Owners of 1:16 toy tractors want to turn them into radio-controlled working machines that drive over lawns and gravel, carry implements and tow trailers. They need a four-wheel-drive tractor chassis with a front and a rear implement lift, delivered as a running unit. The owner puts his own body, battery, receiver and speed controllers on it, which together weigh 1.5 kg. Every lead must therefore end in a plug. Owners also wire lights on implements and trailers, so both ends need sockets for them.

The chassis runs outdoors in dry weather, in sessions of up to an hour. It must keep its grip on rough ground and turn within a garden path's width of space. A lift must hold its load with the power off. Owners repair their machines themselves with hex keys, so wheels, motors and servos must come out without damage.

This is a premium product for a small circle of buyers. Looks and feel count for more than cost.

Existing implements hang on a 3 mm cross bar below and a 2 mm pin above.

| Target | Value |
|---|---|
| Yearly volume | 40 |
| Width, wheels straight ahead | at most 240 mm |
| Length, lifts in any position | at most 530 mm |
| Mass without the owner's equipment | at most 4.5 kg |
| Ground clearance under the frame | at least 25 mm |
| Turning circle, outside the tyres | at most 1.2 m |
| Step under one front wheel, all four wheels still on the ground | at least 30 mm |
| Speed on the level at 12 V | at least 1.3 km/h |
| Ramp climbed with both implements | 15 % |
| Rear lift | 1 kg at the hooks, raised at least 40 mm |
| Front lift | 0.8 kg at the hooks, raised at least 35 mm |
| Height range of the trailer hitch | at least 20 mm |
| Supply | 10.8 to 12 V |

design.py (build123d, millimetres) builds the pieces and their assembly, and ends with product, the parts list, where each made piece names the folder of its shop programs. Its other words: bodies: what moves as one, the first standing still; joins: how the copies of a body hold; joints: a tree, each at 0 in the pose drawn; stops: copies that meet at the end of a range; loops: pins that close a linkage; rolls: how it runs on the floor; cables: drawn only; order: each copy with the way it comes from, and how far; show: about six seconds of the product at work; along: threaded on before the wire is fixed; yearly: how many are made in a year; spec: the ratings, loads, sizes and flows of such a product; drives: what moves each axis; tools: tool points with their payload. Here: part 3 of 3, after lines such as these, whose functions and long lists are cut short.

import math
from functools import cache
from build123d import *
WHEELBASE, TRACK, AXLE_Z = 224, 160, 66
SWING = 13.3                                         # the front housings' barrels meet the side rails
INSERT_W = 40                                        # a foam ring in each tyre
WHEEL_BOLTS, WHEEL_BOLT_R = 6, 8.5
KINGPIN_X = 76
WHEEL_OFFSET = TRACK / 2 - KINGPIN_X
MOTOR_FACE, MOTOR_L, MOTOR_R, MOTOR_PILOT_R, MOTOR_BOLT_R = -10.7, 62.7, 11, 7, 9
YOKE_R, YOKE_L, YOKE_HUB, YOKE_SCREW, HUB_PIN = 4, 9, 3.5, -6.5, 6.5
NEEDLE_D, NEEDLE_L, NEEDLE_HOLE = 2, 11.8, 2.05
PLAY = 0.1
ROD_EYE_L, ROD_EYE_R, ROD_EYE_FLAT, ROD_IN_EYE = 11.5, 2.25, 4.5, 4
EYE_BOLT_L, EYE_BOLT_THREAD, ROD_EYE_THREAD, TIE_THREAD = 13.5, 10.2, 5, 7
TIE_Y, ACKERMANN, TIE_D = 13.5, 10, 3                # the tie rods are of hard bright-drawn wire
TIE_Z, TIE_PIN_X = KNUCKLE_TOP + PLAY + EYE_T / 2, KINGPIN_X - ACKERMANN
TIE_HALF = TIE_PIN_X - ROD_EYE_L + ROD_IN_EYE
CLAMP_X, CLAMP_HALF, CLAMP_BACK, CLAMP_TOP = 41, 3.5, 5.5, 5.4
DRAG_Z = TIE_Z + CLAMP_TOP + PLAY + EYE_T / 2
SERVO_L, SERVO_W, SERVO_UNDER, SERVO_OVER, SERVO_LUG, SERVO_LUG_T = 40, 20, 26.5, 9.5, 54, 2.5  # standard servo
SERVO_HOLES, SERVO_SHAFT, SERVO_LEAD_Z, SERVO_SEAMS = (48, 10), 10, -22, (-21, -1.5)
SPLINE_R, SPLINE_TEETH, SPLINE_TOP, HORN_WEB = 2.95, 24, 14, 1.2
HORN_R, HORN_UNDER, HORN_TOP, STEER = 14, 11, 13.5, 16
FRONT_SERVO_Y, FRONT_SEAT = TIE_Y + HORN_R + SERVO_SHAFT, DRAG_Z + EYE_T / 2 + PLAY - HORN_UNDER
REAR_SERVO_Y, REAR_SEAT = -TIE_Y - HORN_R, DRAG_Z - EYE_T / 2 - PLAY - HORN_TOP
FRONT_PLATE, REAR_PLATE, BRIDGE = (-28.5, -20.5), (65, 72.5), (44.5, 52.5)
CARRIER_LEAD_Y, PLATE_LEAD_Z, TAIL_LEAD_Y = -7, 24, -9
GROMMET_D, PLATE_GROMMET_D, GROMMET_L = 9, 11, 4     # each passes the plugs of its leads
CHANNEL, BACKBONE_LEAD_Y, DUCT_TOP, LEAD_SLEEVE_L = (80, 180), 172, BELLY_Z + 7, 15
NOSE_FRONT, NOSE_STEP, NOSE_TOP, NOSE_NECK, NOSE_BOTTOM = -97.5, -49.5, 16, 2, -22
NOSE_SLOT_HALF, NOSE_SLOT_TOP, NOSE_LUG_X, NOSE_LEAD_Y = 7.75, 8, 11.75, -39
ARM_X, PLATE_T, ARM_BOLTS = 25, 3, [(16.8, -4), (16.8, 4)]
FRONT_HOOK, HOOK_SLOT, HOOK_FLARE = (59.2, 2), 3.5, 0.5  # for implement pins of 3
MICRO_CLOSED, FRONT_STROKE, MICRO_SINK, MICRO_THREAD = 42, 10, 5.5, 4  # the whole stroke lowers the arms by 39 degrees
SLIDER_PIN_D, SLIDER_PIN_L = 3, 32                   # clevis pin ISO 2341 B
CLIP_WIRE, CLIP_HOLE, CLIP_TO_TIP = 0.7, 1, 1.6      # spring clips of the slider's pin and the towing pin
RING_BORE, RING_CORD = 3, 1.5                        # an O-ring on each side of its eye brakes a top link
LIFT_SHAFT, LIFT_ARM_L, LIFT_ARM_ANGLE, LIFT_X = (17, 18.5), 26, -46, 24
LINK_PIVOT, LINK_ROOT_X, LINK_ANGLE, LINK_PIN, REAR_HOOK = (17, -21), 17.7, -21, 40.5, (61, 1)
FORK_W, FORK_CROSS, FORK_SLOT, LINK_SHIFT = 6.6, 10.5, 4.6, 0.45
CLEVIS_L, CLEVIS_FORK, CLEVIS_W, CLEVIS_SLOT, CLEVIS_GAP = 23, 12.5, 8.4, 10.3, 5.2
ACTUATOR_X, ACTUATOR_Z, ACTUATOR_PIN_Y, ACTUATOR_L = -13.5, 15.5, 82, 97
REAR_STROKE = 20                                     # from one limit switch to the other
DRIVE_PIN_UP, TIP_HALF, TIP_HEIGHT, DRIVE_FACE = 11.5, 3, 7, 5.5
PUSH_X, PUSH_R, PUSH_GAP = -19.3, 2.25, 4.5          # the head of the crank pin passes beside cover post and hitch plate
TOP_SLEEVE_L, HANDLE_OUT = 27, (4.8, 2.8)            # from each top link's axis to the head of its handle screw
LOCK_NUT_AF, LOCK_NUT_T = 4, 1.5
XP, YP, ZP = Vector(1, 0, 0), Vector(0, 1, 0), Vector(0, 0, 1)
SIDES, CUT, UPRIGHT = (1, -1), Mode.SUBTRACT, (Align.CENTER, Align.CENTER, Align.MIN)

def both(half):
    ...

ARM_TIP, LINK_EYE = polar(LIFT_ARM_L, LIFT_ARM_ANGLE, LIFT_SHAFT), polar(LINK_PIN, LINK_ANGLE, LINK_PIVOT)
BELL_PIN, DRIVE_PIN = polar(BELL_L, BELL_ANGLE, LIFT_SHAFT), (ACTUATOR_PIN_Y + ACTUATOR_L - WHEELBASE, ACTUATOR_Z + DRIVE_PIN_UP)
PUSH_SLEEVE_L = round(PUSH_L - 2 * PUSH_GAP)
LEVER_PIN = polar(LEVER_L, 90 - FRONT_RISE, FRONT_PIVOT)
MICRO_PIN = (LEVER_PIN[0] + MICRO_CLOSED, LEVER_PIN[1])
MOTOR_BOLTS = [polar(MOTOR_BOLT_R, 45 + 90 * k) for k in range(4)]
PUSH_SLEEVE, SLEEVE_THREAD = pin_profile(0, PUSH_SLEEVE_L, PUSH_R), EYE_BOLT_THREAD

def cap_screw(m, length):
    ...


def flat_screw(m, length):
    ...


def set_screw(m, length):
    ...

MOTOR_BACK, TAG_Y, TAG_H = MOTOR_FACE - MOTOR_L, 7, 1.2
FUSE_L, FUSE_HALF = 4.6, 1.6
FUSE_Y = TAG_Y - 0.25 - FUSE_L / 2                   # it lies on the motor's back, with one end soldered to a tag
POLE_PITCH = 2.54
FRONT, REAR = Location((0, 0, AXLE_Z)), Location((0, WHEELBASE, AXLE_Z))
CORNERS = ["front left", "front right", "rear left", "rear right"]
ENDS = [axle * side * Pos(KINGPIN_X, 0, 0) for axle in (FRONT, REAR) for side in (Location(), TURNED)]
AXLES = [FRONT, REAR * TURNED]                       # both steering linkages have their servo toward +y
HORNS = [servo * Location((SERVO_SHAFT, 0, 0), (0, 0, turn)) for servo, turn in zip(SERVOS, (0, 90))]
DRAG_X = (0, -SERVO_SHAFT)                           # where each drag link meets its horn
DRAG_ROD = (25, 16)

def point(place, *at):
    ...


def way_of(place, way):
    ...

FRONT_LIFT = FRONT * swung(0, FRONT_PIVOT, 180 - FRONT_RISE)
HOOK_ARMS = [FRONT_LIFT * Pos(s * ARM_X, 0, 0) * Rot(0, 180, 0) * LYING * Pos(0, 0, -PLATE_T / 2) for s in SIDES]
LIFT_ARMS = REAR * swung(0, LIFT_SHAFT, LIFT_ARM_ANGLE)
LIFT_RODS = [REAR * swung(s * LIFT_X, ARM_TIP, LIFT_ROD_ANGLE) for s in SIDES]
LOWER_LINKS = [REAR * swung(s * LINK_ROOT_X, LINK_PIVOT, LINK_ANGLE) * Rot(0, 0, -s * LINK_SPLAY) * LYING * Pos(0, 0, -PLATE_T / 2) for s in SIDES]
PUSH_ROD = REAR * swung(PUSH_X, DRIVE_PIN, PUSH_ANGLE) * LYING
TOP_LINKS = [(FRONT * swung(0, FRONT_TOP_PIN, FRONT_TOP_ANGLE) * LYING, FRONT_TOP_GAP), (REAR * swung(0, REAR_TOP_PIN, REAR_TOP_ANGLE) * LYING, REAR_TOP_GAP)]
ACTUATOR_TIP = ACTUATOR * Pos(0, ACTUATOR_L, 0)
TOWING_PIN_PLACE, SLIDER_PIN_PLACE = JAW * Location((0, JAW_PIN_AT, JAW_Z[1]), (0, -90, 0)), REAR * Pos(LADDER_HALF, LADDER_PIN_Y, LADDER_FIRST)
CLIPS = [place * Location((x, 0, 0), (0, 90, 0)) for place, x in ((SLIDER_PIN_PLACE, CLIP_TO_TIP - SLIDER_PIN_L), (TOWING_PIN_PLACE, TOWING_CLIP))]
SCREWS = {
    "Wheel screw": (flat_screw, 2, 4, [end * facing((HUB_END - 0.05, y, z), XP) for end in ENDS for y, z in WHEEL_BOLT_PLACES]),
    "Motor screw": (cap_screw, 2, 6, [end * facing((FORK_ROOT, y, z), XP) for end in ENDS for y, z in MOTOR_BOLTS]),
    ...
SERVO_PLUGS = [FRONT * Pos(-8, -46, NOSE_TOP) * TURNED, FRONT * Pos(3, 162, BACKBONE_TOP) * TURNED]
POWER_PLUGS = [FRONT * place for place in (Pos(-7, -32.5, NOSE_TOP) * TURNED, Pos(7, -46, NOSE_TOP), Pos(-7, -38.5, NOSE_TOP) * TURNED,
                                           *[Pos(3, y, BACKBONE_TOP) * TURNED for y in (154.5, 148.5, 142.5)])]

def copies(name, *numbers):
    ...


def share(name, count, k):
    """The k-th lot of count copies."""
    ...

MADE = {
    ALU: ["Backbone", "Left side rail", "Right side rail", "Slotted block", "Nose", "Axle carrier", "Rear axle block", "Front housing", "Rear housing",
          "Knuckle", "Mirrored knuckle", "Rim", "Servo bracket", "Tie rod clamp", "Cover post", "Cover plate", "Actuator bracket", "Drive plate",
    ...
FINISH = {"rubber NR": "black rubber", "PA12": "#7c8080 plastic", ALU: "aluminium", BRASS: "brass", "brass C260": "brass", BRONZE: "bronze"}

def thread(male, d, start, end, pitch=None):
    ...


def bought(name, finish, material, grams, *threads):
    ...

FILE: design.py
MOTOR = "planetary gear motor 22 mm, 12 V 0.5 A, 110:1, 65 rpm, 0.29 Nm rated, 0.87 Nm peak, with suppression capacitors"
CARDAN, BEARING = "cardan joint 8 x 18, bore 4", "flanged sealed ball bearing F6801-2RS, 12 x 21 x 5"
SERVO = "standard servo, metal gears, 4.8 to 6 V, 0.9 Nm stalled"
SPINDLE = f"linear spindle actuator 12 V 0.3 A, 60 N rated, 80 N peak, 5 mm/s, {REAR_STROKE} stroke, with limit switches"
MICRO = f"micro linear spindle actuator 12 V 0.2 A, 40 N rated, 50 N peak, 10 mm/s, {FRONT_STROKE} stroke, with limit switches"
SOCKET = "model trailer socket M5 with nut"
STANDARD = {cap_screw: "ISO4762", flat_screw: "ISO10642", set_screw: "ISO4026"}
SOCKET_THREAD = thread(True, 5, (0, 0, 0), (0, 0, -7), 0.5)

pieces = {name: {"folder": name.lower().replace(" ", "_").replace("-", "_"), "material": material, "finish": FINISH.get(material, "stainless steel")}
          for material, names in MADE.items() for name in names}
pieces |= {name: {"bought": f"{STANDARD[shape]} M{m:g}x{length}", "finish": "stainless steel"} for name, (shape, m, length, _) in SCREWS.items()}
for name in ("Fork screw", "Clevis screw", "Arm set screw", "Spline screw"):
    pieces[name]["finish"] = "blackened steel"
for name in ("Front tie rod", "Rear tie rod"):
    pieces[name]["threads"] = [thread(True, 3, (s * TIE_HALF, 0, 0), (s * (TIE_HALF - TIE_THREAD), 0, 0)) for s in SIDES]
for name, length in (("Top link", TOP_SLEEVE_L), ("Push rod", PUSH_SLEEVE_L)):
    pieces[name]["threads"] = [thread(False, 3, (0, 0, 0), (SLEEVE_THREAD, 0, 0)), thread(False, 3, (length, 0, 0), (length - SLEEVE_THREAD, 0, 0))]
pieces["Top link"]["threads"][0]["left"] = True
pieces["Rod eye"]["threads"] = [thread(False, 3, (ROD_EYE_L, 0, 0), (ROD_EYE_L - ROD_EYE_THREAD, 0, 0))]
for name in ("Eye bolt", "Left-hand eye bolt", "Plated eye bolt"):
    pieces[name]["threads"] = [thread(True, 3, (EYE_BOLT_L, 0, 0), (EYE_BOLT_L - EYE_BOLT_THREAD, 0, 0))]
pieces["Left-hand eye bolt"]["threads"][0]["left"] = True
pieces["Plated eye bolt"]["finish"] = "nickel"
pieces["Clevis"]["threads"] = [thread(False, 3, (0, -CLEVIS_L, 0), (0, 8 - CLEVIS_L, 0))]
pieces |= {
    "Gear motor": bought(MOTOR, "steel", "steel", 104, *[thread(False, 2, (MOTOR_FACE, y, z), (MOTOR_FACE - 4.5, y, z)) for y, z in MOTOR_BOLTS]),
    "Motor shaft": bought(MOTOR, "steel", "steel", 1.2),
    "Inner yoke": bought(CARDAN, "blackened steel", "steel", 2, thread(False, 3, (YOKE_SCREW, YOKE_R, 0), (YOKE_SCREW, 1.5, 0))),
    "Spider": bought(CARDAN, "steel", "steel", 0.5),
    "Outer yoke": bought(CARDAN, "blackened steel", "steel", 2.5),
    "Motor fuse": bought("resettable fuse (PTC) 1812, 24 V, holds 0.75 A, trips at 1.5 A", "black plastic", "PA6", 0.05),
    "Drive needle": bought(f"needle roller DIN 5402 {NEEDLE_D} x {NEEDLE_L}", "steel", "steel", 0.3),
    "Snap ring": {**bought("snap ring SW 12", "blackened steel", "spring steel", 0.4), "flexible": True},
    "Bearing outer ring": bought(BEARING, "steel", "steel", 4.7),
    "Bearing inner ring": bought(BEARING, "steel", "steel", 2.4),
    "Tyre insert": bought(f"model tyre insert 120 x 70 x {INSERT_W}, firm closed-cell PE foam, 60 kg/m3", "dark grey foam", "foam", 18),
    "Servo": bought(SERVO, "black plastic", "PA6", 52),
    "Servo shaft": bought(SERVO, "brass", "brass", 1.5, thread(False, 3, (0, 0, SPLINE_TOP), (0, 0, SPLINE_TOP - 6))),
    "Servo horn": bought(f"aluminium servo horn, {SPLINE_TEETH} teeth", "black anodised", "aluminium", 2, thread(False, 2, (HORN_R, 0, HORN_UNDER), (HORN_R, 0, HORN_TOP))),
    "Rear actuator": bought(SPINDLE, "aluminium", "aluminium", 38),
    "Rear actuator cap": bought(SPINDLE, "black plastic", "PA6", 2),
    "Rear actuator rod": bought(SPINDLE, "aluminium", "aluminium", 8, thread(False, 3, (TIP_HALF, 0, 0), (-TIP_HALF, 0, 0))),
    "Front actuator": bought(MICRO, "black plastic", "PA6", 13),
    "Front actuator rod": bought(MICRO, "black plastic", "PA6", 2),
    "Red coupler": bought("2 mm socket, red", "#c8202c plastic", "PA6", 0.3),
    "Green coupler": bought("2 mm socket, green", "#2f9a5a plastic", "PA6", 0.3),
    "Lidded socket": bought(SOCKET, "black plastic", "PA6", 0.6, SOCKET_THREAD),
    "Open socket": bought(SOCKET, "black plastic", "PA6", 0.6, SOCKET_THREAD),
    "Socket nut": bought("ring nut M5x0.5", "black plastic", "PA6", 0.1, thread(False, 5, (0, 0, 0), (0, 0, 2.5), 0.5)),
    "Socket terminal": bought(SOCKET, "brass", "brass", 0.1),
    "Servo plug": bought("keyed servo plug, 3 poles, 2.54 pitch, 3 A", "black plastic", "PA6", 0.5),
    "Power plug": bought("keyed plug, 2 poles, 2.54 pitch, 5 A", "#a01830 plastic", "PA6", 0.4),
    "Grommet": bought(f"push-in rubber grommet for a hole of {GROMMET_D}", "black rubber", "rubber", 0.1),
    "Plate grommet": bought(f"push-in rubber grommet for a hole of {PLATE_GROMMET_D}", "black rubber", "rubber", 0.2),
    "Lead sleeve": bought(f"rubber sleeve 9 x 7.5 x {LEAD_SLEEVE_L}", "black rubber", "rubber", 0.3),
    "Friction ring": bought(f"O-ring {RING_BORE} x {RING_CORD}, NBR 70", "black rubber", "rubber", 0.03),
    "Lock nut": bought(f"brass model nut M3, {LOCK_NUT_AF} across flats", "brass", "brass", 0.1, thread(False, 3, (0, 0, 0), (0, 0, LOCK_NUT_T))),
    "Spring clip": {**bought(f"spring clip (R-clip) {CLIP_WIRE} for pins of 2.5 to 3", "stainless steel", "spring steel", 0.1), "flexible": True},
    "Front drag rod": {"bought": f"ROD M3x{DRAG_ROD[0]}"},
    "Rear drag rod": {"bought": f"ROD M3x{DRAG_ROD[1]}"},
    "Lever pin": {"bought": "ISO2338 3x8"},
    "Slider pin": bought(f"clevis pin ISO 2341 B {SLIDER_PIN_D} x {SLIDER_PIN_L}", "stainless steel", "steel", 1.9),
    "Washer": {"bought": "ISO7089 M3", "finish": "stainless steel"},
    "Nut": {"bought": "ISO4032 M2", "finish": "stainless steel"},
}

KNUCKLES = ["Knuckle-1", "Mirrored knuckle-1", "Mirrored knuckle-2", "Knuckle-2"]
HOUSINGS = ["Front housing-1", "Front housing-2", "Rear housing-1", "Rear housing-2"]
bodies = {"frame": ["Backbone-1"],
          "front axle": ["Axle carrier-1", "Servo-1", "Grommet-1", *HOUSINGS[:2], *share("Swing bush", 2, 0), *share("Gear motor", 2, 0), *share("Motor fuse", 2, 0),
                         *share("Motor screw", 8, 0), *share("Flange screw", 8, 0), *share("Kingpin", 4, 0), *share("Kingpin screw", 4, 0), *share("Servo screw", 4, 0)]}
joints, loops, joins, drives = [], [], [], []


def joint(name, on, moves, at, axis, kind="hinge", **more):
    joints.append({"name": name, "type": kind, "on": on, "moves": moves, "at": list(at), "axis": list(axis), **more})


def loop(a, b, at, axis):
    loops.append({"between": [a, b], "at": list(at), "axis": list(axis)})


joint("swing", "frame", "front axle", FRONT.position, YP, range=list(both(SWING)), holds_by="load")

# Each wheel: gear motor, cardan joint on the kingpin's axis, hub. Retaining compound keeps the inner rings from creeping on the hub, and the drive pin in it.
for k, (corner, end) in enumerate(zip(CORNERS, ENDS)):
    n, axle = k + 1, "front axle" if k < 2 else "frame"
    bodies[f"{corner} knuckle"] = [KNUCKLES[k], f"Tie rod screw-{(1, 2, 4, 3)[k]}", f"Pivot sleeve-{(1, 2, 6, 5)[k]}", *share("Bearing outer ring", 2, k)]
    bodies[f"{corner} wheel"] = [f"Hub-{n}", f"Rim-{n}", f"Tyre-{n}", f"Tyre insert-{n}", f"Outer yoke-{n}", f"Drive needle-{n}", f"Snap ring-{n}",
                                 *share("Bearing inner ring", 2, k), *share("Wheel screw", WHEEL_BOLTS, k)]
    bodies[f"{corner} motor shaft"] = [f"Motor shaft-{n}", f"Inner yoke-{n}", f"Yoke set screw-{n}"]
    bodies[f"{corner} spider"] = [f"Spider-{n}"]
    joint(f"{corner} kingpin", axle, f"{corner} knuckle", end.position, ZP)
    joint(f"{corner} wheel", f"{corner} knuckle", f"{corner} wheel", point(end, WHEEL_OFFSET, 0, 0), XP)
    joint(f"{corner} motor", axle, f"{corner} motor shaft", point(end, MOTOR_FACE, 0, 0), XP)
    joint(f"{corner} spider", f"{corner} motor shaft", f"{corner} spider", end.position, YP)
    loop(f"{corner} spider", f"{corner} wheel", end.position, ZP)
    drives.append({"joint": f"{corner} wheel", "by": [f"Gear motor-{n}", f"Motor shaft-{n}"], "rated": 0.29, "peak": 0.87, "speed": 390})
    joins += [[f"Tyre-{n}", f"Rim-{n}", "glue"], [f"Drive needle-{n}", f"Hub-{n}", "glue"], [f"Snap ring-{n}", f"Hub-{n}", "snap"], [f"Motor fuse-{n}", f"Gear motor-{n}", "solder"],
              *[[ring, KNUCKLES[k], "press"] for ring in share("Bearing outer ring", 2, k)], *[[ring, f"Hub-{n}", "glue"] for ring in share("Bearing inner ring", 2, k)]]

# Each axle's steering: servo, drag link, tie rod
for k, (end, axle, base, knuckles) in enumerate(zip(("front", "rear"), AXLES, ("front axle", "frame"), (CORNERS[:2], CORNERS[:1:-1]))):
    n, eyes = k + 1, share("Rod eye", 4, k)
    bodies[f"{end} horn"] = [f"Servo shaft-{n}", f"Servo horn-{n}", f"Spline screw-{n}", f"{end.title()} horn screw-1", f"Pivot sleeve-{4 * k + 3}"]
    bodies[f"{end} tie rod"] = [f"{end.title()} tie rod-1", f"Tie rod clamp-{n}", f"Clamp set screw-{n}", f"Drag link screw-{n}", f"Pivot sleeve-{4 * k + 4}", *eyes[:2]]
    bodies[f"{end} drag link"] = [f"{end.title()} drag rod-1", *eyes[2:]]
    joint(f"{end} steering", base, f"{end} horn", HORNS[k].position, ZP, range=list(both(STEER)))
    joint(f"{end} drag link", f"{end} horn", f"{end} drag link", point(axle, DRAG_X[k], TIE_Y, DRAG_Z), ZP)
    joint(f"{end} tie rod", f"{knuckles[0]} knuckle", f"{end} tie rod", point(axle, TIE_PIN_X, TIE_Y, TIE_Z), ZP)
    loop(f"{end} tie rod", f"{knuckles[1]} knuckle", point(axle, -TIE_PIN_X, TIE_Y, TIE_Z), ZP)
    loop(f"{end} drag link", f"{end} tie rod", point(axle, -CLAMP_X, TIE_Y, DRAG_Z), ZP)
    drives.append({"joint": f"{end} steering", "by": [f"Servo-{n}", f"Servo shaft-{n}"], "rated": 0.45, "peak": 0.9, "speed": 270})

# Front lift
bodies |= {
    "front lift arms": ["Front lift shaft-1", "Lift lever-1", "Lever pin-1", "Cross tube-1", *share("Spacer", 2, 0), *share("Side piece", 2, 0), *share("Hook arm", 2, 0),
                        *share("Clamp plate", 2, 0), *share("Hook arm screw", 4, 0), *share("Nut", 4, 0), *share("Front set screw", 3, 0)],
    "front actuator": ["Front actuator-1"],
    "front actuator rod": ["Front actuator rod-1"],
}
joint("front actuator pivot", "frame", "front actuator", point(FRONT, 0, *MICRO_PIN), XP)
joint("front lift", "front actuator", "front actuator rod", point(FRONT, 0, *LEVER_PIN), -YP, "slide", range=[0, FRONT_STROKE])
joint("front lift arms", "frame", "front lift arms", FRONT_LIFT.position, XP)
loop("front actuator rod", "front lift arms", point(FRONT, 0, *LEVER_PIN), XP)
drives.append({"joint": "front lift", "by": ["Front actuator-1", "Front actuator rod-1"], "rated": 40, "peak": 50, "speed": 10})

# Rear lift
bodies |= {
    "rear actuator rod": ["Rear actuator rod-1", "Drive plate-1", "Drive plate screw-1", "Drive pin screw-1", "Pivot sleeve-11"],
    "push rod": ["Push rod-1", *share("Plated eye bolt", 2, 1)],
    "rear lift arms": ["Rear lift shaft-1", "Lift arm-1", "Crank arm-1", "Crank pin screw-1", "Pivot sleeve-12", *share("Arm set screw", 2, 0)],
}
joint("rear lift", "frame", "rear actuator rod", ACTUATOR_TIP.position, -YP, "slide", range=[0, REAR_STROKE])
joint("push rod", "rear actuator rod", "push rod", PUSH_ROD.position, XP)
joint("rear lift arms", "frame", "rear lift arms", LIFT_ARMS.position, XP)
loop("push rod", "rear lift arms", point(REAR, PUSH_X, *BELL_PIN), XP)
drives.append({"joint": "rear lift", "by": ["Rear actuator-1", "Rear actuator rod-1"], "rated": 60, "peak": 80, "speed": 5})

# A lift rod's length is set by half turns of its eye bolt, and kept by its two pivot screws.
LINK_COPIES = ["Lower link-1", "Mirrored lower link-1"]
for k, (side, s, place) in enumerate(zip(("left", "right"), SIDES, LIFT_RODS)):
    n = k + 1
    bodies[f"{side} lift fork"] = [f"Lift fork-{n}", f"Pivot sleeve-{8 + n}", *share("Fork screw", 2, k)]
    bodies[f"{side} lift rod"] = [f"Plated eye bolt-{n}", f"Clevis-{n}", f"Clevis screw-{n}", f"Long sleeve-{n}"]
    bodies[f"{side} lower link"] = [LINK_COPIES[k]]
    joint(f"{side} lift fork", "rear lift arms", f"{side} lift fork", place.position, XP)
    joint(f"{side} lift rod", f"{side} lift fork", f"{side} lift rod", point(place, 0, FORK_CROSS, 0), way_of(place, ZP))
    joint(f"{side} lower link", "frame", f"{side} lower link", point(REAR, s * LINK_ROOT_X, *LINK_PIVOT), XP)
    loop(f"{side} lift rod", f"{side} lower link", point(REAR, s * LIFT_X, *LINK_EYE), XP)

# Each top link turns on a sleeve that its screw clamps between both ears, and stays stowed by the friction of two O-rings.
# Its handle sets the length between a left-hand and a right-hand eye bolt, and the lock nut keeps it.
for k, (end, swing) in enumerate((("front", [-102, 110]), ("rear", [-130, 0]))):
    n = k + 1
    bodies[f"{end} top link"] = [f"{name}-{n}" for name in ("Top link", "Handle screw", "Eye bolt", "Left-hand eye bolt", "Lock nut")] + [f"Nut-{5 + n}"]
    joint(f"{end} top link", "frame", f"{end} top link", TOP_LINKS[k][0].position, XP, range=swing, holds_by=[f"Friction ring-{2 * k + 1}", f"Left-hand eye bolt-{n}"])

# A spring clip keeps the towing pin down, and another keeps the slider's pin in.
bodies |= {"towing pin": ["Towing pin-1"], "towing pin clip": ["Spring clip-2"]}
joint("towing pin clip", "frame", "towing pin clip", CLIPS[1].position, YP, "slide", range=[0, 8], loose=True)
joint("towing pin", "frame", "towing pin", TOWING_PIN_PLACE.position, ZP, "slide", range=[0, 18], comes_out=True, holds_by="hand", after={"towing pin clip": 8})
joins += [["Spring clip-1", "Slider pin-1", "snap"]]

joins += [*[[bush, "Axle carrier-1", "press"] for bush in share("Swing bush", 2, 0)],
          *[[piece, "Cross tube-1", "glue"] for piece in share("Side piece", 2, 0)],
          *[[f"{colour} coupler-{n}", "Bumper-1", "glue"] for colour in ("Red", "Green") for n in (1, 2)],
          *[[f"Socket terminal-{n}", name, "press"] for n, name in enumerate(share("Lidded socket", 2, 0) + share("Open socket", 2, 0), 1)],
          ["Grommet-1", "Axle carrier-1", "press"], *[[name, "Bridge front plate-1", "press"] for name in share("Plate grommet", 2, 0)],
          ["Grommet-2", "Backbone-1", "press"], ["Lead sleeve-1", "Rear axle block-1", "press"],
          ["Lever pin-1", "Lift lever-1", "press"], *[[housing, "Rear axle block-1", "clamp"] for housing in HOUSINGS[2:]]]

# Once toe and centre are set, thread-locking compound holds each rod in its eyes. Set screws and pivot screws get it too.
joins += [[eye_name, rod_name, "glue"] for k, rod_name in enumerate(("Front tie rod-1", "Front drag rod-1", "Rear tie rod-1", "Rear drag rod-1")) for eye_name in share("Rod eye", 2, k)]
joins += [[eye_name, "Push rod-1", "glue"] for eye_name in share("Plated eye bolt", 2, 1)]
joins += [["Front actuator screw-1", "Nose-1", "glue"], ["Nut-5", "Front top link screw-1", "glue"]]


# ---- Order of assembly
def put(names, way=None, travel=30):
    return {"put": names if isinstance(names, list) else [names], **({"from": list(way), "travel": travel} if way is not None else {})}


def drive_in(name, *numbers, travel=None):
    """Screws go in along their own axes; those that point the same way share a step."""
    _, _, length, places = SCREWS[name]
    lots = {}
    for n in numbers or range(1, len(places) + 1):
        lots.setdefault(tuple(round(v, 4) + 0.0 for v in way_of(places[n - 1], ZP)), []).append(f"{name}-{n}")
    return [put(lot, way, travel or length + 1) for way, lot in lots.items()]


def lot(count, k):
    return range(k * count + 1, (k + 1) * count + 1)


def group(name, *steps):
    return {"group": name, "steps": list(steps)}


def axle_end(k):
    n, out, side, corner = k + 1, way_of(ENDS[k], XP), way_of(ENDS[k], YP), CORNERS[k]
    rings = [[f"Bearing outer ring-{i}", f"Bearing inner ring-{i}"] for i in lot(2, k)]
    return [group(f"{corner} hub", put(f"Hub-{n}"), put([f"Inner yoke-{n}", f"Spider-{n}", f"Outer yoke-{n}"], -out, 10), put(f"Drive needle-{n}", side, 15)),
            group(f"{corner} knuckle", put(KNUCKLES[k]), put(rings[0], -out, 25), put(rings[1], out, 10), put(f"@{corner} hub", out, 30), put(f"Snap ring-{n}", -out, 25)),
            group(f"{corner} motor", put([f"Gear motor-{n}", f"Motor shaft-{n}"]), put(f"Motor fuse-{n}", -out, 5)),
            group(f"{corner} drive", put(HOUSINGS[k]), put(f"@{corner} motor", -out, 70), *drive_in("Motor screw", *lot(4, k)),
                  put(f"@{corner} knuckle", out, 25), *[put(f"Kingpin-{i}", s * ZP, 10) for i, s in zip(lot(2, k), SIDES)],
                  *drive_in("Kingpin screw", *lot(2, k)), *drive_in("Yoke set screw", n))]


def linkage(k):
    n, end, eyes, along = k + 1, ("Front", "Rear")[k], share("Rod eye", 4, k), way_of(AXLES[k], XP)
    return [group(f"{end} tie rod", put(f"{end} tie rod-1"), put(f"Tie rod clamp-{n}", -along, 25), *drive_in("Clamp set screw", n),
                  put(eyes[0], along, 8), put(eyes[1], -along, 8)),
            group(f"{end} drag link", put(f"{end} drag rod-1"), put(eyes[2], along, 8), put(eyes[3], -along, 8))]


def top_link_steps(k):
    n, place = k + 1, TOP_LINKS[k][0]
    along = way_of(place, XP)
    return [group(f"free eye {n}", put(f"Eye bolt-{n}"), put(f"Lock nut-{n}", -along, 12)),
            screwed_link(f"top link {n}", f"Top link-{n}", [f"Left-hand eye bolt-{n}", f"@free eye {n}"], place, *drive_in("Handle screw", n), put(f"Nut-{5 + n}", way_of(place, YP), 5),
                         put(f"Long sleeve-{2 + n}", XP, 6), *[put(ring, s * XP, 5) for ring, s in zip(share("Friction ring", 2, k), SIDES)])]


def screwed_link(name, body, eyes, place, *more):
    along = way_of(place, XP)
    return group(name, put(body), put(eyes[0], -along, 14), put(eyes[1], along, 14), *more)


def lift_rod(k):
    n, along = k + 1, way_of(LIFT_RODS[k], YP)
    return [group(f"lower link {n}", put(LINK_COPIES[k]), put(f"Long sleeve-{n}", XP, 6)),
            group(f"lift rod {n}", put(f"Clevis-{n}"), put(f"Plated eye bolt-{n}", -along, 10), put(f"Pivot sleeve-{8 + n}", way_of(LIFT_RODS[k], ZP), 5),
                  put(f"Lift fork-{n}", -along, 10), *drive_in("Fork screw", 2 * n), put(f"@lower link {n}", along, 20), *drive_in("Clevis screw", n))]


SENSE = list(enumerate(SIDES, 1))
order = [
    *[step for k in range(4) for step in axle_end(k)], *linkage(0), *linkage(1),
    group("front horn", put("Servo horn-1"), put("@Front drag link", -ZP, 10), put("Pivot sleeve-3", -ZP, 5), *drive_in("Front horn screw")),
    group("front axle", put("Axle carrier-1"), put("Swing bush-1", -YP, 10), put("Swing bush-2", YP, 10), put("Grommet-1", ZP, 6),
          put("@front left drive", XP, 20), put("@front right drive", -XP, 20), *drive_in("Flange screw"),
          put(["Servo-1", "Servo shaft-1"], ZP, 40), *drive_in("Servo screw", *lot(4, 0)),
          put("@Front tie rod", ZP, 20), put(copies("Pivot sleeve", 1, 2), ZP, 5), *drive_in("Tie rod screw", 1, 2),
          put("@front horn", ZP, 15), *drive_in("Spline screw", 1), put("Pivot sleeve-4", ZP, 5), *drive_in("Drag link screw", 1)),
    group("rear axle", put("Rear axle block-1"), put("Lead sleeve-1", -ZP, 14), put("@rear left drive", XP, 20), put("@rear right drive", -XP, 20),
          *drive_in("Housing screw"), *drive_in("Pinch screw")),
    group("front actuator", put("Lift lever-1"), put(["Front actuator-1", "Front actuator rod-1"], YP, 15), put("Lever pin-1", XP, 12)),
    *[group(f"hook arm {n}", put(f"Side piece-{n}"), *[put(f"{name}-{n}", -s * XP, 10) for name in ("Hook arm", "Clamp plate")],
            *drive_in("Hook arm screw", *lot(2, n - 1)), put(share("Nut", 2, n - 1), -s * XP, 6)) for n, s in SENSE],
    *top_link_steps(0), *top_link_steps(1), screwed_link("push rod", "Push rod-1", share("Plated eye bolt", 2, 1), PUSH_ROD),
    group("bumper", put("Bumper-1"), put([*share("Red coupler", 2, 0), *share("Green coupler", 2, 0)], -YP, 16),
          put("@top link 1", way_of(TOP_LINKS[0][0], XP), 12), *drive_in("Front top link screw"), put("Nut-5", -XP, 8)),
    group("nose", put("Bridge front plate-1"), put("Plate grommet-1", -YP, 6), put("Plate grommet-2", YP, 6), put("Swing pin-1", YP, 10), *drive_in("Front swing screw"),
          put("Nose-1", -YP, 10), *drive_in("Nose screw"), put("Slotted block-1", -ZP, 10), *drive_in("Bridge foot screw", 1, 2),
          put("@front actuator", -ZP, 40), *drive_in("Front actuator screw"), put("Front lift shaft-1", XP, 60), *drive_in("Front set screw", 3),
          *[put(f"Spacer-{n}", s * XP, 22) for n, s in SENSE], *[put(f"@hook arm {n}", s * XP, 15) for n, s in SENSE], *drive_in("Front set screw", 1, 2),
          put("Cross tube-1", XP, 65), put("@bumper", -YP + ZP, 60), *drive_in("Bumper screw", travel=72)),
    group("rear bridge plate", put("Bridge rear plate-1"), put("Swing pin-2", -YP, 10), *drive_in("Rear swing screw"),
          put("Actuator bracket-1", YP, 10), *drive_in("Actuator bracket screw"),
          put(["Rear actuator-1", "Rear actuator cap-1", "Rear actuator rod-1"], YP, 15), *drive_in("Actuator screw"), put("Drive plate-1", XP, 20), *drive_in("Drive plate screw")),
    group("jaw", put("Hitch slider-1"), put("Towing jaw-1", YP, 10), *drive_in("Jaw screw")),
    group("hitch plate", put("Hitch plate-1"), *[put([name, f"Socket terminal-{n}"], YP, 16) for n, name in enumerate(share("Lidded socket", 2, 0) + share("Open socket", 2, 0), 1)],
          put(share("Socket nut", 4, 0), -YP, 12), put("@top link 2", ZP, 12), *drive_in("Rear top link screw")),
    *lift_rod(0), *lift_rod(1),
    *[group(f"{corner} tyre", put(f"Tyre-{n}"), put(f"Tyre insert-{n}", XP, 60)) for n, corner in enumerate(CORNERS, 1)],
    *[group(f"{corner} wheel", put(f"Rim-{n}"), put(f"@{corner} tyre", XP, 60)) for n, corner in enumerate(CORNERS, 1)],
    put("Backbone-1"), put("Grommet-2", ZP, 6), put("@rear axle", ZP, 30), *drive_in("Tail screw"),
    put("Servo bracket-2", -XP, 10), *drive_in("Servo bracket screw", 3, 4), put(["Servo-2", "Servo shaft-2"], ZP, 40),
    put("Servo bracket-1", XP, 10), *drive_in("Servo bracket screw", 1, 2), *drive_in("Servo screw", *lot(4, 1)),
    put("@Rear tie rod", ZP, 20), put(copies("Pivot sleeve", 5, 6), ZP, 5), *drive_in("Tie rod screw", 3, 4), put("Servo horn-2", ZP, 10), *drive_in("Spline screw", 2),
    put("@Rear drag link", ZP, 15), put(copies("Pivot sleeve", 7, 8), ZP, 5), *drive_in("Rear horn screw"), *drive_in("Drag link screw", 2),
    put("@rear bridge plate", ZP, 40), *drive_in("Bridge foot screw", 3, 4),
    put("Rear lift shaft-1", XP, 55), put("Lift arm-1", XP, 15), put("Crank arm-1", -XP, 15), *drive_in("Arm set screw"),
    put("@push rod", ZP, 20), put("Pivot sleeve-11", -XP, 5), *drive_in("Drive pin screw"), put("Pivot sleeve-12", XP, 5), *drive_in("Crank pin screw"),
    put("Cover post-1", ZP, 20), *drive_in("Post screw"), put("Cover plate-1", ZP, 10), *drive_in("Cover screw"),
    put("@hitch plate", YP, 20), *drive_in("Hitch screw"), *drive_in("Hitch lower screw"), put("@jaw", YP, 15),
    *[put(f"Washer-{n}", s * XP, 10) for n, s in SENSE], *[put(f"@lift rod {n}", YP, 30) for n, s in SENSE], *drive_in("Fork screw", 1, 3),
    *[put(f"Link bush-{n}", s * XP, 10) for n, s in SENSE], *drive_in("Link screw"),
    put("Slider pin-1", XP, 35), put("Towing pin-1", ZP, 20), put(share("Spring clip", 2, 0), YP, 8),
    put("@front axle", -YP, 15), put("@nose", -YP, 15), put("Left side rail-1", XP, 10), put("Right side rail-1", -XP, 10), *drive_in("Rail screw"),
    put("Bridge top-1", ZP, 10), *drive_in("Bridge screw"),
    *[step for k, corner in enumerate(CORNERS) for step in (put(f"@{corner} wheel", way_of(ENDS[k], XP), 50), *drive_in("Wheel screw", *lot(WHEEL_BOLTS, k)))],
    *[put(name, ZP, 10) for name in share("Servo plug", 2, 0) + share("Power plug", 6, 0)],
]


# ---- Leads
WIRE_D, LAY = 1.5, 18
SERVO_CORES, POWER_CORES = ("#e0c030 plastic", "#c82020 plastic", "black plastic"), ("#c01840 plastic", "black plastic")


def lead(cores, plug, *runs, twisted=False, tags=None):
    """The cores of one lead, side by side along runs of (body, points from the front axle), and on into their plug."""
    spread, strands, laid = WIRE_D / 2 / math.sin(math.pi / len(cores)), [[] for _ in cores], 0
    mouth = [point(FRONT.inverse() * plug, x, 0, 1.4) for x in (-4.5, -3)]
    side = YP if tags else XP + ZP * 0.1
    for k, (body, points) in enumerate(runs):
        path = Edge.make_spline([Vector(p) for p in points] + mouth * (k == len(runs) - 1))
        steps = math.ceil(path.length / (LAY / 6 if twisted else 4))
        for i in range(steps + 1):
            at, way = path.position_at(i / steps), path.tangent_at(i / steps)
            side = (side - way * side.dot(way)).normalized()
            laid += twisted * bool(i) * 2 * math.pi * path.length / steps / LAY
            for c, strand in enumerate(strands):
                turn = laid + 2 * math.pi * c / len(cores)
                out = side * math.cos(turn) + way.cross(side) * math.sin(turn)
                drift = way.cross(out) * (twisted * 2 * math.pi * spread / LAY)
                strand.append([body, list(point(FRONT, *(at + out * spread))), list((way + drift).normalized())])
    for c, strand in enumerate(strands):
        strand.append(["frame", list(point(plug, 1, POLE_PITCH * (c - (len(cores) - 1) / 2), 1.4)), list(way_of(plug, XP))])
    for strand, (at, way) in zip(strands, tags or []):
        strand.insert(0, [runs[0][0], list(point(FRONT, *at)), list(way)])
    return [{"d": WIRE_D, "finish": core, "through": strand} for core, strand in zip(cores, strands)]


def coil(centre, radii, angles, heights, lean=0):
    """Points of a spare length, wound round and falling between two heights."""
    turns = list(range(*angles))
    return [(centre[0] + radii[0] * math.cos(math.radians(a)), centre[1] + radii[1] * math.sin(math.radians(a)),
             heights[0] + (heights[1] - heights[0]) * k / len(turns) + lean * math.sin(math.radians(a))) for k, a in enumerate(turns)]


def motor_tags(s, y, way):
    """The red core ends on the motor's fuse, the black one on its other tag; back to back, the motors of an axle so have opposite polarity."""
    return [((s * TAG_X, y + FUSE_Y - FUSE_L / 2 + 0.5, way * FUSE_HALF), (0, -0.5, way)), ((s * TAG_X, y - TAG_Y, way), (0, 0, way))]


def front_motor_lead(s, plug, spare):
    x = s * WIRE_D * 0.7
    return lead(POWER_CORES, plug, ("front axle", [(s * TAG_X, -4.5, 7), (x, CARRIER_LEAD_Y + 0.5, 12), (x, CARRIER_LEAD_Y, 17.5)]),
                ("frame", [(2 + x, FRONT_PLATE[1] + 1.5, PLATE_LEAD_Z), (2 + x, FRONT_PLATE[0], PLATE_LEAD_Z), *spare]), tags=motor_tags(s, 0, 1))


def rear_motor_lead(s, plug, spare):
    x, down, up = s * WIRE_D * 0.7, WHEELBASE + TAIL_LEAD_Y, BACKBONE_LEAD_Y
    way = [(s * TAG_X, WHEELBASE - 5, -6.5), (x, down + 0.5, -13), (x, down, -20), (x, down, -27), (x, down - 1.6, -31), (x, down - 7, -33), (x, 196, -33), (x, 182, -32.5),
           (x, up + 2, -28), (x, up, -20), (x, up, -13)]
    return lead(POWER_CORES, plug, ("frame", way + spare), tags=motor_tags(s, WHEELBASE, -1))


TAG_X = KINGPIN_X + MOTOR_BACK - WIRE_D / 2 - PLAY
FRONT_LEAD_Z, REAR_LEAD_Y, REAR_LEAD_Z = FRONT_SEAT + SERVO_LEAD_Z, WHEELBASE + REAR_SERVO_Y, REAR_SEAT + SERVO_LEAD_Z

# The chassis is sold without battery, switch, fuse, receiver and controllers: they sit in the body, and each lead ends in a plug for them.
# 12 V (10.8 to 12, 5 A fuse behind the main switch, which stops all drives):
#   drive controller, 20 A -> Power plugs 1, 2, 4 and 5, in parallel -> Motor fuses -> one gear motor each (0.5 A rated, 2 A stalled; 0.35 mm2 leads);
#     a motor's fuse carries 0.75 A (0.43 Nm) for good, trips from 1.5 A (the gearbox's peak) and within seconds of a stall, and resets as it cools
#   two reversing controllers, 8 A -> Power plugs 3 and 6 -> front and rear actuator (0.5 A stalled; their own limit switches end the stroke)
# 5 V, from the drive controller through the receiver -> Servo plugs 1 and 2 -> each servo (1.5 A stalled), with its pulse on the yellow core
# There are no brakes or encoders. The lifts' spindles lock by themselves; the wheels don't, and the controller brakes by shorting their motors.
# The couplers on the bumper and the trailer sockets have no leads: the buyer wires them to suit the implements.
# Each motor gets its lead on the bench. The plug is passed through the axle's bore and out of its grommet, and the slack is drawn after it as the
# housing goes home; the spare length in the coils lets a drive be drawn out again. The front servo's lead lies in an open groove on the carrier.
# The rear servo's plug goes in at the window of the left bracket and out through its slot, before that bracket is screwed on.
cables = [
    *lead(SERVO_CORES, SERVO_PLUGS[0],
          ("front axle", [(0, FRONT_SERVO_Y - SERVO_L / 2, FRONT_LEAD_Z), (0, 14.3, FRONT_LEAD_Z + 1.3), (0, 13, FRONT_LEAD_Z + 4.5), (0, 13, 8), (0, 13, 13.5), (0, 11.7, 16.6),
                          (0, 8.5, 17.9), (0, 4.5, 18), (-1.5, 0.5, 19.8), (-4.5, -5, 21.5)]),
          ("frame", [(-2.6, FRONT_PLATE[1] + 1.5, PLATE_LEAD_Z), (-2.6, FRONT_PLATE[0], PLATE_LEAD_Z), (-5, -33.5, 24.5), *coil((-3, -41), (16, 8.8), (135, 750, 45), (26, 21), 0.5), (6, -34.5, 20), (-1, -39.5, 19.5)]), twisted=True),
    *front_motor_lead(1, POWER_PLUGS[0], [(2, -35, 30), (-8, -42, 27), (-14, -37, 30), (-7, -31, 33), (6, -34, 34), (17, -35, 31), (17, -35, 23), (5, -32, 19)]),
    *front_motor_lead(-1, POWER_PLUGS[1], [(0, -31, 22), (4, -40, 26), (8, -46, 31), (4, -52, 31), (-7, -53, 29), (-8, -48, 27), (-3, -45, 22)]),
    *lead(POWER_CORES, POWER_PLUGS[2],
          ("front actuator", [(0, MICRO_PIN[0] - 3.2, MICRO_PIN[1] + 11), (0, MICRO_PIN[0] + 2, MICRO_PIN[1] + 11)]),
          ("frame", [(0, NOSE_LEAD_Y, NOSE_SLOT_TOP), (0, NOSE_LEAD_Y, NOSE_TOP), (3, -45, 22), (-10, -55, 22), (-20, -50, 25), (-13, -47, 32), (-1, -44, 27), (9, -35, 31), (13, -34, 25), (7, -38, 21)])),
    *lead(SERVO_CORES, SERVO_PLUGS[1],
          ("frame", [(SERVO_L / 2, REAR_LEAD_Y, REAR_LEAD_Z), (24.5, REAR_LEAD_Y - 0.9, REAR_LEAD_Z), (27.6, REAR_LEAD_Y - 5.5, REAR_LEAD_Z), (27.5, REAR_LEAD_Y - 11, REAR_LEAD_Z), (24, 175, -6),
                     *coil((2, 160), (16, 19), (0, -640, -45), (-4.5, -12)), (11, 173, -9), (13, 166, -9.5)]), twisted=True),
    *rear_motor_lead(1, POWER_PLUGS[3], [(-2, 166, -4), (-10, 155, 0), (-14, 138, -5), (-10, 117, -10), (0, 117, -11), (3, 130, -8), (11, 141, 0), (13, 152, -5), (11, 154, -11)]),
    *rear_motor_lead(-1, POWER_PLUGS[4], [(-6, 170, -3), (-16, 162, -1), (-13, 151, -3), (1, 146, -4), (13, 139, -4), (16, 140, -10), (12, 148, -12)]),
    *lead(POWER_CORES, POWER_PLUGS[5],
          ("frame", [(ACTUATOR_X - 1, 88, ACTUATOR_Z + 8), (-13.5, 90, 28), (-10, 98, 30), (-5, 114, 28.5), (-1, 134, 27), (4, 140, 19), (14, 133, 7), (23, 127, -2), (25, 134, -6), (19, 141, -7), (11, 142.5, -11.5)])),
]


def driven(angle):
    return {f"{corner} {part}": angle for corner in CORNERS for part in ("motor", "wheel")}


def steered(angle):
    return {"front steering": angle, "rear steering": angle}


product = {
    "name": "Four-wheel-drive model tractor chassis, 1:16",
    "yearly": 40,
    "pieces": pieces,
    "bodies": bodies,
    "joins": joins,
    "joints": joints,
    "loops": loops,
    "stops": [{"joint": "swing", "at": SWING, "between": ["Front housing-1", "Left side rail-1"]},
              {"joint": "swing", "at": -SWING, "between": ["Front housing-2", "Right side rail-1"]}],
    "drives": drives,
    "rolls": {"along": [0, -1, 0], "wheels": [[f"{corner} wheel", f"Tyre-{n}"] for n, corner in enumerate(CORNERS, 1)], "driven_by": "rear left wheel"},
    "tools": [{"on": "Hook arm-1", "at": list(point(HOOK_ARMS[0], *FRONT_HOOK, PLATE_T / 2)), "payload_kg": 0.8},
              {"on": "Lower link-1", "at": list(point(LOWER_LINKS[0], *REAR_HOOK, PLATE_T / 2)), "payload_kg": 1}],
    "cables": cables,
    "order": order,
    "show": [{"move": {**driven(180), "front lift": FRONT_STROKE, "rear lift": 10}, "seconds": 2},
             {"move": {**steered(STEER), "rear lift": REAR_STROKE}, "seconds": 1.4},
             {"move": {**steered(-STEER), "rear lift": 12}, "seconds": 1},
             {"move": {**steered(0), "rear lift": 10}, "seconds": 0.5},
             {"move": {**driven(0), "front lift": 0, "rear lift": 0}, "seconds": 2}],
    "spec": {"grams": 4000, "size": [215, 460, 132], "volts": 12},
}
